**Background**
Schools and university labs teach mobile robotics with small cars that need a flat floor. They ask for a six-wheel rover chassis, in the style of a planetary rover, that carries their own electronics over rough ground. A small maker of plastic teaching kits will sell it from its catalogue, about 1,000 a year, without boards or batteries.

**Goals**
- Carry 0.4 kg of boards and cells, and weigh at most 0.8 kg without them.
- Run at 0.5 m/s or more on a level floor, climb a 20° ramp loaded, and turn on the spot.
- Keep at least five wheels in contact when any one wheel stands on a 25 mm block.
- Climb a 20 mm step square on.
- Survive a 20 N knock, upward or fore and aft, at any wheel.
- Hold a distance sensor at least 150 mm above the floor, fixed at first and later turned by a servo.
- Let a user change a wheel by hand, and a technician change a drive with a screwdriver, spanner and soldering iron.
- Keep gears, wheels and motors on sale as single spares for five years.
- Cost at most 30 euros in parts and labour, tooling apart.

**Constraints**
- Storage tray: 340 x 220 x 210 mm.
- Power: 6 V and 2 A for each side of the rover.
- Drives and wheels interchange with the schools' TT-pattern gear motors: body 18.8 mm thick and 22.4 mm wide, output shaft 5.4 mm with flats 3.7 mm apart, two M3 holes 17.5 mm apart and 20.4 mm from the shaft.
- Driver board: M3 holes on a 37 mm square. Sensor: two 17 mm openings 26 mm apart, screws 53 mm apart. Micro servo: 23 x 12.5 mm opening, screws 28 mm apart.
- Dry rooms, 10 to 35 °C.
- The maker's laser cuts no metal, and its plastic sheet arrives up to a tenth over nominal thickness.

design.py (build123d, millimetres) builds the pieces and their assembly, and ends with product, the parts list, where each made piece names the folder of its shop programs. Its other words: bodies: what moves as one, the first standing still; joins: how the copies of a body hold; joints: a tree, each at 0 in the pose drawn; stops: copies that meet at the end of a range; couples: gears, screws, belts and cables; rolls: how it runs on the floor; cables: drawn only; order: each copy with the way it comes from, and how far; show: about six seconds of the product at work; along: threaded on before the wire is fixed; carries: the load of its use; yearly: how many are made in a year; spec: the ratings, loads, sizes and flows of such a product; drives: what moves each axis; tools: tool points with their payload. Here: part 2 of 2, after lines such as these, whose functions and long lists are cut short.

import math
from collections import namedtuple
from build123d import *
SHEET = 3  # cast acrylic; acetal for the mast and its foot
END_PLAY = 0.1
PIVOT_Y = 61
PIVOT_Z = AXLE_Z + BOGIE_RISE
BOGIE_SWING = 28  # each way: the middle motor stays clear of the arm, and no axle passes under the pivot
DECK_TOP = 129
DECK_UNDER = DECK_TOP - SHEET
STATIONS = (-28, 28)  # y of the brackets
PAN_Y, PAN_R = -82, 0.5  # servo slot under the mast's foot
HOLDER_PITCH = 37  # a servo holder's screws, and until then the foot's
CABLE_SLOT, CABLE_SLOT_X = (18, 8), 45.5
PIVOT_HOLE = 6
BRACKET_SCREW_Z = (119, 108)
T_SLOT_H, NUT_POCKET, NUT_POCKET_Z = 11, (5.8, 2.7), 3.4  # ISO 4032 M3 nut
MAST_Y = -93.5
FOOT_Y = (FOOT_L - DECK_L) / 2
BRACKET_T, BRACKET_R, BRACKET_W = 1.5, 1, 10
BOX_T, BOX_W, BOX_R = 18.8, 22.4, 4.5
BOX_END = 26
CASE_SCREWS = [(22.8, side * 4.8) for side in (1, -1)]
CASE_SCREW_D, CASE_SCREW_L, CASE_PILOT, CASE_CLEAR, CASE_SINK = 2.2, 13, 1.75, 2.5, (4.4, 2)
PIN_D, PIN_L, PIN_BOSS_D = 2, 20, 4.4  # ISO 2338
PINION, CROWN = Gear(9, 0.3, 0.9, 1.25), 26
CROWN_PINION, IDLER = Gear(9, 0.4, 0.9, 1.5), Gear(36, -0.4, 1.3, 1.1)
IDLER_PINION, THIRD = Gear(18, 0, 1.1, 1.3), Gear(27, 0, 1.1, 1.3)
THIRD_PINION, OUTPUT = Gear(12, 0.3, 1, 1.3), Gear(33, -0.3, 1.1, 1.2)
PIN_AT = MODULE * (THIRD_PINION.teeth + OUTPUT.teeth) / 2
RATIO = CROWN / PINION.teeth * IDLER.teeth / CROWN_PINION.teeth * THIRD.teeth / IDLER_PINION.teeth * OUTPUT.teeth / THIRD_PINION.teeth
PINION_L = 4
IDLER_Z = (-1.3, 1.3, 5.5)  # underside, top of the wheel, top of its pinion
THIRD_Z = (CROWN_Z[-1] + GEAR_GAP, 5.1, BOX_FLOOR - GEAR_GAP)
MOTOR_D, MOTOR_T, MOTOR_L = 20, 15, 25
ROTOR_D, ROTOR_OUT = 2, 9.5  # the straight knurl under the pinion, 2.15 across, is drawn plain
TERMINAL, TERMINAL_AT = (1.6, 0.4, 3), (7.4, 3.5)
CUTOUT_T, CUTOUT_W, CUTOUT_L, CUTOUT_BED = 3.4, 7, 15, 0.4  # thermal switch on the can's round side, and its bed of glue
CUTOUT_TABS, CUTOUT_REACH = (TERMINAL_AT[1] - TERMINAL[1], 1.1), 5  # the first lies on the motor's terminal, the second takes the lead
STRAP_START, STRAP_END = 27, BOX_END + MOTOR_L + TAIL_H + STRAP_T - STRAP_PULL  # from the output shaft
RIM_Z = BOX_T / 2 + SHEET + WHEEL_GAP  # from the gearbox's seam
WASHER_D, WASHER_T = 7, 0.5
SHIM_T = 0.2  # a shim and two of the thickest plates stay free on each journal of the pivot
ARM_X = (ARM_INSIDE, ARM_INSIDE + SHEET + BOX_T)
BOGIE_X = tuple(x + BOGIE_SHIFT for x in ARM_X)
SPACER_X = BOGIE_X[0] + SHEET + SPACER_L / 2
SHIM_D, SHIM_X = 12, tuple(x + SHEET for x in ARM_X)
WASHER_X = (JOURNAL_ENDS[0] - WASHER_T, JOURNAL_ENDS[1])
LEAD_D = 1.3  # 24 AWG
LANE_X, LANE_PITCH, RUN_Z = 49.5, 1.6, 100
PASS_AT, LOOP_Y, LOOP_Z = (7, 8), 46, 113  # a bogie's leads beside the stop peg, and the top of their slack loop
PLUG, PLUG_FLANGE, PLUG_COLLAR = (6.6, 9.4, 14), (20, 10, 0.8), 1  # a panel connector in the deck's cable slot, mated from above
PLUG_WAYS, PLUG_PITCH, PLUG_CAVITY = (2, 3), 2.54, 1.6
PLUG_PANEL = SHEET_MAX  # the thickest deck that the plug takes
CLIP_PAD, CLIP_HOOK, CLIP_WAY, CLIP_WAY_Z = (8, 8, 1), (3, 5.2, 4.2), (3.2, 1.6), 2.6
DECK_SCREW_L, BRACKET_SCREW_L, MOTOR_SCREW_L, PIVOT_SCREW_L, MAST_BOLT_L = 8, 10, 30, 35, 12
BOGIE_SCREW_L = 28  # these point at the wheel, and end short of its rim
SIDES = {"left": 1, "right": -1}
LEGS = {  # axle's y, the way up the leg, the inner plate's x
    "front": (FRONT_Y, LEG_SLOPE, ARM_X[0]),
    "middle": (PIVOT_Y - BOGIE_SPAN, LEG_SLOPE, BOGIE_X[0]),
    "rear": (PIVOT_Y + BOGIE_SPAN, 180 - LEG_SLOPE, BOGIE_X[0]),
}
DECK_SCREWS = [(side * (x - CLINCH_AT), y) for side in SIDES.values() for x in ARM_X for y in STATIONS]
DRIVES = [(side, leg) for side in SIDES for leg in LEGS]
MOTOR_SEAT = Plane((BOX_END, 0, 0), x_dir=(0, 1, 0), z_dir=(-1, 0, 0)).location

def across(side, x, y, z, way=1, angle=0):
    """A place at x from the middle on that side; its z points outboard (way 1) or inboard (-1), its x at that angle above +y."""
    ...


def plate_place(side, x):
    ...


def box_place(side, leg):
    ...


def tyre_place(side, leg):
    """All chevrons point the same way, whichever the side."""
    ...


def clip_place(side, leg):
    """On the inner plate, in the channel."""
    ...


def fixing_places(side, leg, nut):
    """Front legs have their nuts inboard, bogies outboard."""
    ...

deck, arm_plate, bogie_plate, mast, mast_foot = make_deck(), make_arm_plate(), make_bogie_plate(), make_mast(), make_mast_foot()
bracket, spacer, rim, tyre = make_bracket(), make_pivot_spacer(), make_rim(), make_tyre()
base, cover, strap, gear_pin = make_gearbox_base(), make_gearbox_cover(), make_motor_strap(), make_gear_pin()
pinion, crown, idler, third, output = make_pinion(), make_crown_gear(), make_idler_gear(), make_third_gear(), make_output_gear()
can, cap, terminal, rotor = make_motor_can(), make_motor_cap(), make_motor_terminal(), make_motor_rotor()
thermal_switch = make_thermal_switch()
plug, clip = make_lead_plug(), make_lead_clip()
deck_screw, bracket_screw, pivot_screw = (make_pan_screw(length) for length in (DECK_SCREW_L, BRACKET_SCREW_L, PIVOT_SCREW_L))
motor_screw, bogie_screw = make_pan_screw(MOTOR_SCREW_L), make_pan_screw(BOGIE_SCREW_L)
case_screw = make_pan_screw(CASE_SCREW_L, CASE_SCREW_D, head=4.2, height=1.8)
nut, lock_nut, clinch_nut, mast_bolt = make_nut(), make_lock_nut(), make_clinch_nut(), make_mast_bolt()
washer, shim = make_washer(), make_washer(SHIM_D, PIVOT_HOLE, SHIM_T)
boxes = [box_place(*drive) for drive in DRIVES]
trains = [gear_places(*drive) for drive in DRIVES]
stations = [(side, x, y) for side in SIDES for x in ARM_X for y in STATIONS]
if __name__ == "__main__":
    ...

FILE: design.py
    assembly = Compound(children=[
        Pos(Z=DECK_UNDER) * deck,  # Deck-1
        Pos(0, FOOT_Y, DECK_TOP) * mast_foot,  # Mast foot-1
        Pos(0, MAST_Y + SHEET / 2, DECK_TOP + SHEET) * Rot(X=90) * mast,  # Mast-1
        Pos(0, MAST_Y, DECK_UNDER) * Rot(X=180) * mast_bolt,  # Mast bolt-1
        Pos(0, MAST_Y, DECK_TOP + SHEET + NUT_POCKET_Z) * Rot(Z=90) * nut,  # Mast nut-1
        *[Pos(sign * HOLDER_PITCH / 2, PAN_Y, DECK_TOP + SHEET) * bracket_screw for sign in SIDES.values()],  # Foot screw
        *[Pos(sign * HOLDER_PITCH / 2, PAN_Y, DECK_UNDER) * Rot(X=180) * nut for sign in SIDES.values()],  # Foot nut
        *[plate_place(side, x) * arm_plate for side in SIDES for x in ARM_X],  # Arm plate
        *[plate_place(side, x) * bogie_plate for side in SIDES for x in BOGIE_X],  # Bogie plate
        *[across(side, x, y, DECK_UNDER, -1, 90 - 90 * SIDES[side]) * bracket for side, x, y in stations],  # Bracket
        *[across(side, x - BRACKET_T, y, z, -1) * bracket_screw for side, x, y in stations for z in BRACKET_SCREW_Z],  # Bracket screw
        *[across(side, x + SHEET, y, z) * nut for side, x, y in stations for z in BRACKET_SCREW_Z],  # Bracket nut
        *[Pos(x, y, DECK_UNDER - BRACKET_T) * Rot(X=180) * clinch_nut for x, y in DECK_SCREWS],  # Clinch nut
        *[Pos(x, y, DECK_TOP) * deck_screw for x, y in DECK_SCREWS],  # Deck screw
        *[across(side, WASHER_X[0], PIVOT_Y, PIVOT_Z, -1) * pivot_screw for side in SIDES],  # Pivot screw
        *[across(side, x, PIVOT_Y, PIVOT_Z) * washer for side in SIDES for x in WASHER_X],  # Pivot washer
        *[across(side, x, PIVOT_Y, PIVOT_Z) * shim for side in SIDES for x in SHIM_X],  # Pivot shim
        *[across(side, SPACER_X, PIVOT_Y, PIVOT_Z, angle=90) * spacer for side in SIDES],  # Pivot spacer
        *[across(side, WASHER_X[-1] + WASHER_T, PIVOT_Y, PIVOT_Z) * lock_nut for side in SIDES],  # Pivot nut
        *[box * Rot(X=180) * base for box in boxes],  # Gearbox base
        *[box * cover for box in boxes],  # Gearbox cover
        *[box * Pos(*at, BOX_T / 2 - CASE_SINK[1]) * case_screw for box in boxes for at in CASE_SCREWS],  # Case screw
        *[box * Pos(PIN_AT, 0, -PIN_L / 2) * gear_pin for box in boxes],  # Gear pin
        *[box * MOTOR_SEAT * can for box in boxes],  # Motor can
        *[box * MOTOR_SEAT * cap for box in boxes],  # Motor cap
        *[box * MOTOR_SEAT * Pos(pole * TERMINAL_AT[0], TERMINAL_AT[1], -MOTOR_L) * terminal for box in boxes for pole in (1, -1)],  # Motor terminal
        *[box * MOTOR_SEAT * thermal_switch for box in boxes],  # Thermal switch
        *[box * MOTOR_SEAT * Pos(Z=BOX_END - STRAP_END) * strap for box in boxes],  # Motor strap
        *[train["rotor"] * rotor for train in trains],  # Motor rotor
        *[train["rotor"] * Pos(Z=ROTOR_OUT - PINION_L) * pinion for train in trains],  # Pinion
        *[train["crown"] * crown for train in trains],  # Crown gear
        *[train["idler"] * idler for train in trains],  # Idler gear
        *[train["third"] * third for train in trains],  # Third gear
        *[train["output"] * output for train in trains],  # Output gear
        *[train["output"] * Pos(Z=RIM_Z) * rim for train in trains],  # Rim
        *[tyre_place(*drive) * tyre for drive in DRIVES],  # Tyre
        *[place * motor_screw for side in SIDES for place in fixing_places(side, "front", nut=False)],  # Motor screw
        *[place * bogie_screw for side, leg in DRIVES if leg != "front" for place in fixing_places(side, leg, nut=False)],  # Bogie screw
        *[place * nut for drive in DRIVES for place in fixing_places(*drive, nut=True)],  # Motor nut
        *[clip_place(*drive) * clip for drive in DRIVES],  # Lead clip
        *[Pos(sign * CABLE_SLOT_X, 0, DECK_TOP) * plug for sign in SIDES.values()],  # Lead plug
    ])


# The product
MOTOR_VOLTS, MOTOR_RPM, MOTOR_OHMS, IDLE_AMPS = 6, 9500, 10, 0.07  # the fine winding, for 3 to 12 V
STALL_AMPS = MOTOR_VOLTS / MOTOR_OHMS
TORQUE_PER_AMP = (MOTOR_VOLTS - IDLE_AMPS * MOTOR_OHMS) / (MOTOR_RPM * math.pi / 30)
MESHES, MESH_EFFICIENCY = 4, 0.9
MOTOR = f"brushed DC motor size 130, {MOTOR_VOLTS} V, {MOTOR_RPM} rpm, {MOTOR_OHMS} ohm, {STALL_AMPS:g} A stall, knurled shaft"
GREASE = "0.3 g of silicone grease with PTFE on the teeth, the pin, the shaft's journals and the gears' end faces"
BLACK, YELLOW, AMBER, WHITE, BRIGHT = "#0c0c0d plastic", "#f7dc0a plastic", "#fbbf0b plastic", "#f1f0ee plastic", "chrome"
RATED = 0.034  # N m at a wheel; the motor then takes 0.27 A, and its winding 0.75 W
PEAK = round(TORQUE_PER_AMP * (STALL_AMPS - IDLE_AMPS) * RATIO * MESH_EFFICIENCY ** MESHES, 3)  # the motor stalls with under 30 MPa in the teeth
PAYLOAD = 0.4  # kg of boards and cells, an estimate
STOP_TORQUE = 1.5  # N m on a bogie's stop: a knock of 20 N at a wheel, an estimate
UP, DOWN = [0, 0, 1], [0, 0, -1]


def made(name, material, finish, **more):
    return {name: {"folder": name.lower().replace(" ", "_"), "material": material, "finish": finish, **more}}


def copies(name, n, each=1):
    """The copies of a piece that belong to the nth drive, side or plate, counted from 1."""
    return [f"{name}-{each * (n - 1) + k + 1}" for k in range(each)]


def point(place, *local):
    return [round(v, 3) for v in (place * Pos(*local)).position]


def heading(place, *local):
    return [round(v, 4) for v in (place * Pos(*local)).position - place.position]


def carrier(side, leg):
    return "frame" if leg == "front" else f"{side} bogie"


def gear_motor_steps(n, box):
    out, back = heading(box, 0, 0, 1), heading(box, 1, 0, 0)
    motor = [f"Motor can-{n}", f"Motor cap-{n}", f"Motor rotor-{n}", *copies("Motor terminal", n, 2)]
    return [
        {"put": [f"Gearbox base-{n}"]},
        *({"put": [f"{name}-{n}"], "from": out, "travel": 25} for name in ("Gear pin", "Crown gear")),
        {"group": f"motor {n}", "steps": [
            {"put": motor},
            {"put": [f"Thermal switch-{n}"], "from": heading(box, 0, 1, 0), "travel": 15},
            {"put": [f"Pinion-{n}"], "from": heading(box, -1, 0, 0), "travel": 10}]},
        {"put": [f"@motor {n}"], "from": out, "travel": 25},
        *({"put": [f"{name}-{n}"], "from": out, "travel": 35} for name in ("Idler gear", "Third gear", "Output gear")),
        {"put": [f"Gearbox cover-{n}"], "from": out, "travel": 35, "grease": GREASE},  # the train is greased for life before it is shut
        {"put": copies("Case screw", n, 2), "from": out, "travel": 20},
        {"put": [f"Motor strap-{n}"], "from": back, "travel": 30},
    ]


def side_steps(s, side):
    """One side is stacked on its pivot spacer, from the inner arm plate outward."""
    def put(names, way, travel=40):
        return {"put": names, "from": [way * SIDES[side], 0, 0], "travel": travel}

    def arm(p):
        steps = [{"put": [f"Arm plate-{p}"]}]
        for bracket, nut in zip(copies("Bracket", p, 2), copies("Clinch nut", p, 2)):
            steps += [{"group": f"{bracket} with nut", "steps": [{"put": [bracket]}, {"put": [nut], "from": DOWN, "travel": 25}]}, put([f"@{bracket} with nut"], -1)]
        return [*steps, put(copies("Bracket screw", p, 4), -1), put(copies("Bracket nut", p, 4), 1)]

    inner, outer = 2 * s - 1, 2 * s
    washers, shims = copies("Pivot washer", s, 2), copies("Pivot shim", s, 2)
    front, middle, rear = (DRIVES.index((side, leg)) + 1 for leg in LEGS)
    return [
        *arm(inner),
        put([f"Lead clip-{front}"], 1),
        {"group": f"{side} inner bogie", "steps": [
            {"put": [f"Bogie plate-{inner}"]},
            put([f"Pivot spacer-{s}", f"Lead clip-{middle}", f"Lead clip-{rear}"], 1),
            put([shims[0], *copies("Bogie screw", s, 4)], -1)]},
        put([f"@{side} inner bogie"], 1),
        *(step for n in (front, middle, rear) for step in ({"group": f"gear motor {n}", "steps": gear_motor_steps(n, box_place(*DRIVES[n - 1]))}, put([f"@gear motor {n}"], 1))),
        {"group": f"{side} outer arm", "steps": arm(outer)},
        put([f"@{side} outer arm"], 1),
        put(copies("Motor screw", s, 2), 1),
        put(copies("Motor nut", front, 2), -1),
        put([shims[1]], 1),
        put([f"Bogie plate-{outer}"], 1),
        put(copies("Motor nut", middle, 2) + copies("Motor nut", rear, 2), 1),
        {"group": f"{side} pivot screw", "steps": [{"put": [f"Pivot screw-{s}"]}, put([washers[0]], 1)]},
        put([f"@{side} pivot screw"], -1),
        put([washers[1]], 1),
        put([f"Pivot nut-{s}"], 1),
    ]


def lead(side, leg, pole):
    """From a motor's terminal, or its thermal switch, through its clip and up the channel between the plates to the plug.

    A bogie's leads pass close by the pivot, where its swing asks least, and hang in a slack loop above it.
    """
    box, sign, body = box_place(side, leg), SIDES[side], carrier(side, leg)
    row = list(LEGS).index(leg) - 1
    x = sign * (LANE_X + LANE_PITCH * (2 * (leg == "middle") + (pole > 0)))
    up_the_leg, forward = heading(box, 1, 0, 0), [0, -1, 0]
    level = CUTOUT_TABS[1] if pole > 0 else TERMINAL_AT[1]  # one lead starts at the thermal switch's free tab
    terminal = [body, point(box, BOX_END + MOTOR_L + TERMINAL[2], pole * TERMINAL_AT[0], -level), up_the_leg]
    clip = [body, point(clip_place(side, leg), 0, pole * (LEAD_D + END_PLAY) / 2, CLIP_WAY_Z), up_the_leg]
    if leg == "front":
        route = [["frame", [x, STATIONS[0], RUN_Z], [0, 1, 0]]]
    else:
        beside = [x, PIVOT_Y + (PASS_AT[0] if leg == "rear" else -PASS_AT[0]), PIVOT_Z + PASS_AT[1]]
        route = [[body, beside, UP], ["frame", [x, LOOP_Y, LOOP_Z], forward], ["frame", [x, STATIONS[1], RUN_Z], forward]]
    contact = ["frame", [sign * (CABLE_SLOT_X + pole * PLUG_PITCH / 2), row * PLUG_PITCH, DECK_TOP - PLUG[2]], UP]
    return {"d": LEAD_D, "finish": "black rubber", "through": [terminal, clip, *route, contact]}


bodies, joints, stops, couples, drives, joins = {"frame": []}, [], [], [], [], []
for s, (side, sign) in enumerate(SIDES.items(), 1):
    bodies["frame"] += copies("Motor screw", s, 2)
    bodies[f"{side} bogie"] = [copy for piece, each in (("Bogie plate", 2), ("Bogie screw", 4), ("Pivot spacer", 1), ("Pivot screw", 1), ("Pivot washer", 2), ("Pivot nut", 1))
                               for copy in copies(piece, s, each)]
    joints.append({"name": f"{side} bogie", "type": "hinge", "on": "frame", "moves": f"{side} bogie", "at": [sign * BOGIE_X[1], PIVOT_Y, PIVOT_Z],
                   "axis": [1, 0, 0], "range": [-BOGIE_SWING, BOGIE_SWING], "holds_by": "load",
                   "lifted": True})
    stops += [{"joint": f"{side} bogie", "at": way * BOGIE_SWING, "between": [f"Pivot spacer-{s}", f"Arm plate-{2 * s}"]} for way in (-1, 1)]
    joins += [[nut, bracket, "press"] for nut, bracket in zip(copies("Clinch nut", s, 4), copies("Bracket", s, 4))]
    joins.append([f"Lead plug-{s}", "Deck-1", "snap"])
for n, (side, leg) in enumerate(DRIVES, 1):
    name, on, box = f"{side} {leg}", carrier(side, leg), box_place(side, leg)
    bodies[on] += [f"{piece}-{n}" for piece in ("Gearbox base", "Gearbox cover", "Gear pin", "Motor can", "Motor cap", "Thermal switch", "Motor strap", "Lead clip")]
    bodies[on] += [copy for piece in ("Case screw", "Motor terminal", "Motor nut") for copy in copies(piece, n, 2)]
    train = [  # each shaft: its pieces, a point on it, its axis, and its turns for one of the shaft before
        ("wheel", ("Output gear", "Rim", "Tyre"), point(box, 0, 0, 0), [1, 0, 0], None),
        ("third gear", ("Third gear",), point(box, PIN_AT, 0, THIRD_Z[1]), [1, 0, 0], -OUTPUT.teeth / THIRD_PINION.teeth),
        ("idler", ("Idler gear",), point(box, 0, 0, IDLER_Z[1]), [1, 0, 0], -THIRD.teeth / IDLER_PINION.teeth),
        ("crown", ("Crown gear",), point(box, PIN_AT, 0, 0), [1, 0, 0], -IDLER.teeth / CROWN_PINION.teeth),
        ("rotor", ("Pinion", "Motor rotor"), point(box, BOX_END, 0, 0), heading(box, SIDES[side], 0, 0), CROWN / PINION.teeth),
    ]
    for before, (shaft, pieces, at, axis, ratio) in zip([None, *train], train):
        bodies[f"{name} {shaft}"] = [f"{piece}-{n}" for piece in pieces]
        joints.append({"name": f"{name} {shaft}", "type": "hinge", "on": on, "moves": f"{name} {shaft}", "at": at, "axis": axis})
        if before:
            couples.append({"follows": f"{name} {shaft}", "drive": f"{name} {before[0]}", "ratio": ratio, "between": [f"{pieces[0]}-{n}", f"{before[1][0]}-{n}"]})
    drives.append({"joint": f"{name} wheel", "by": [f"Motor can-{n}", f"Motor rotor-{n}"], "rated": RATED, "peak": PEAK,
                   "speed": round(MOTOR_RPM / RATIO * 360 / 60)})  # unloaded
    joins += [[f"{a}-{n}", f"{b}-{n}", how] for a, b, how in (
        ("Pinion", "Motor rotor", "press"), ("Rim", "Output gear", "press"),
        ("Tyre", "Rim", "press"),  # stretched over the rim's band, and held by its own tension
        ("Thermal switch", "Motor can", "glue"),
        ("Motor strap", "Gearbox base", "snap"), ("Motor strap", "Gearbox cover", "snap"))]
    joins.append([f"Lead clip-{n}", f"{'Arm' if leg == 'front' else 'Bogie'} plate-{2 * list(SIDES).index(side) + 1}", "glue"])

product = {
    "name": "Six-wheel rover chassis with passive bogies",
    "yearly": 1000,  # an estimate
    "pieces": {
        **made("Deck", "acrylic", BLACK),
        **made("Arm plate", "acrylic", BLACK),
        **made("Bogie plate", "acrylic", BLACK),
        **made("Mast", "acetal (POM)", BLACK),
        **made("Mast foot", "acetal (POM)", BLACK),
        **made("Bracket", "steel DC01", "blackened steel"),
        **made("Pivot spacer", "acetal (POM)", BLACK),
        **made("Gearbox base", "ABS", AMBER),
        **made("Gearbox cover", "ABS", AMBER),
        **made("Motor strap", "PET", "clear", flexible=True),
        **made("Pinion", "acetal (POM)", WHITE),
        **made("Crown gear", "PA6", WHITE),
        **made("Idler gear", "acetal (POM)", WHITE),
        **made("Third gear", "PA6", WHITE),
        **made("Output gear", "acetal (POM)", WHITE),
        **made("Rim", "ABS", YELLOW),
        **made("Tyre", "rubber NR", "black rubber"),
        "Motor can": {"bought": MOTOR, "material": "steel", "finish": "zinc steel", "grams": 9.5},
        "Motor cap": {"bought": MOTOR, "material": "PA6", "finish": "#cfccc6 plastic", "grams": 1.4},
        "Motor terminal": {"bought": MOTOR, "material": "brass", "finish": "brass"},
        "Motor rotor": {"bought": MOTOR, "material": "steel", "finish": "copper", "grams": 6},
        "Thermal switch": {"bought": f"bimetal thermal switch {CUTOUT_L} x {CUTOUT_W} x {CUTOUT_T}, opens at 65 C, 2 A, two solder tabs at one end", "material": "PA6", "finish": BLACK, "grams": 1},
        "Lead clip": {"bought": "self-adhesive wire clip 8 x 8", "material": "PA6", "finish": BLACK},
        "Lead plug": {"bought": f"keyed 6-way snap-in panel plug, 2.54 mm pitch, 4 A a pin, for panels to {PLUG_PANEL} mm", "material": "PA6", "finish": BLACK, "grams": 1},
        "Gear pin": {"bought": f"ISO2338 {PIN_D}x{PIN_L}"},
        "Case screw": {"bought": f"TAPPING {CASE_SCREW_D}x{CASE_SCREW_L}"},
        # Screws in plain nuts have a nylon locking patch to DIN 267-28, which their names leave out
        "Deck screw": {"bought": f"ISO7045 M3x{DECK_SCREW_L}", "finish": BRIGHT},
        "Bracket screw": {"bought": f"ISO7045 M3x{BRACKET_SCREW_L}", "finish": BRIGHT},
        "Motor screw": {"bought": f"ISO7045 M3x{MOTOR_SCREW_L}", "finish": BRIGHT},
        "Bogie screw": {"bought": f"ISO7045 M3x{BOGIE_SCREW_L}", "finish": BRIGHT},
        "Pivot screw": {"bought": f"ISO7045 M3x{PIVOT_SCREW_L}", "finish": BRIGHT},
        "Foot screw": {"bought": f"ISO7045 M3x{BRACKET_SCREW_L}", "finish": BRIGHT},
        "Mast bolt": {"bought": f"ISO4017 M3x{MAST_BOLT_L}", "finish": BRIGHT},
        **{name: {"bought": "ISO4032 M3", "finish": BRIGHT} for name in ("Bracket nut", "Motor nut", "Mast nut", "Foot nut")},
        "Clinch nut": {"bought": "CLINCH M3"},
        "Pivot nut": {"bought": "ISO10511 M3", "finish": BRIGHT},  # seats on the spacer's end at 0.15 N m, and clamps no plate
        "Pivot washer": {"bought": "NYLON M3", "finish": BLACK},
        "Pivot shim": {"bought": f"nylon shim washer {PIVOT_HOLE} x {SHIM_D} x {SHIM_T}", "material": "PA6", "finish": BLACK},
    },
    "bodies": bodies,
    "joins": joins,
    "joints": joints,
    "stops": stops,
    "couples": couples,
    "drives": drives,
    "rolls": {"along": [0, -1, 0], "wheels": [[f"{side} {leg} wheel", f"Tyre-{n}"] for n, (side, leg) in enumerate(DRIVES, 1)]},
    "tools": [{"on": "Deck-1", "at": [0, 0, DECK_TOP], "payload_kg": PAYLOAD}],
    "carries": [{"on": ["Deck-1"], "newtons": round(9.81 * PAYLOAD)}],
    # The chassis is sold without electronics: its cables end at the two lead plugs, which open on top of the deck.
    # Rails: left and right motor rail, each 6 V from one channel of the buyer's L298N (2 A a channel, fed by two lithium cells):
    # 0.2 A unloaded, 0.8 A at rated torque, and 1.8 A at a start or with all three motors stalled.
    # Motors: front on pins 1 and 2, middle on 3 and 4, rear on 5 and 6 of that side's plug; two 24 AWG leads each, 0.6 A at stall.
    # A thermal switch on each motor's can, in line with one of its leads, cuts off a jammed one.
    # There is no brake, encoder, sensor or fan. The buyer's 4 A fuse and main switch, in the battery's plus lead, cut both rails.
    "cables": [lead(*drive, pole) for drive in DRIVES for pole in (-1, 1)],
    "order": [
        {"put": ["Deck-1"]},
        *(step for s, side in enumerate(SIDES, 1) for step in (
            {"group": f"{side} side", "steps": side_steps(s, side)},
            {"put": [f"@{side} side"], "from": DOWN, "travel": 30},
            {"put": copies("Deck screw", s, 4), "from": UP, "travel": 15})),
        {"put": ["Lead plug-1", "Lead plug-2"], "from": UP, "travel": 20},  # the leads come up through the slots, and their contacts are clicked in first
        {"put": ["Mast foot-1"], "from": UP, "travel": 15},
        {"put": copies("Foot screw", 1, 2), "from": UP, "travel": 15},
        {"put": copies("Foot nut", 1, 2), "from": DOWN, "travel": 15},
        {"put": ["Mast-1"], "from": UP, "travel": 15},
        {"put": ["Mast nut-1"], "from": [0, -1, 0], "travel": 15},
        {"put": ["Mast bolt-1"], "from": DOWN, "travel": 20},
        *(step for n, (side, leg) in enumerate(DRIVES, 1) for step in (
            {"group": f"wheel {n}", "steps": [{"put": [f"Rim-{n}"]}, {"put": [f"Tyre-{n}"], "from": [SIDES[side], 0, 0], "travel": 30}]},
            {"put": [f"@wheel {n}"], "from": [SIDES[side], 0, 0], "travel": 20})),
    ],
    "show": [
        {"move": {"roll": 100}, "seconds": 1},
        {"move": {"roll": 160, "left bogie": -20}, "seconds": 0.8},
        {"move": {"roll": 270, "left bogie": 20, "right bogie": -20}, "seconds": 1.2},
        {"move": {"roll": 380, "left bogie": 0, "right bogie": 20}, "seconds": 1.2},
        {"move": {"roll": 440, "right bogie": 0}, "seconds": 0.8},
        {"move": {"roll": 0}, "seconds": 1.5},
    ],
    "spec": {
        "grams": 740,
        "volts": MOTOR_VOLTS,
        "loads": [{"joint": f"{side} bogie", "newton_metres": STOP_TORQUE} for side in SIDES],
    },
}
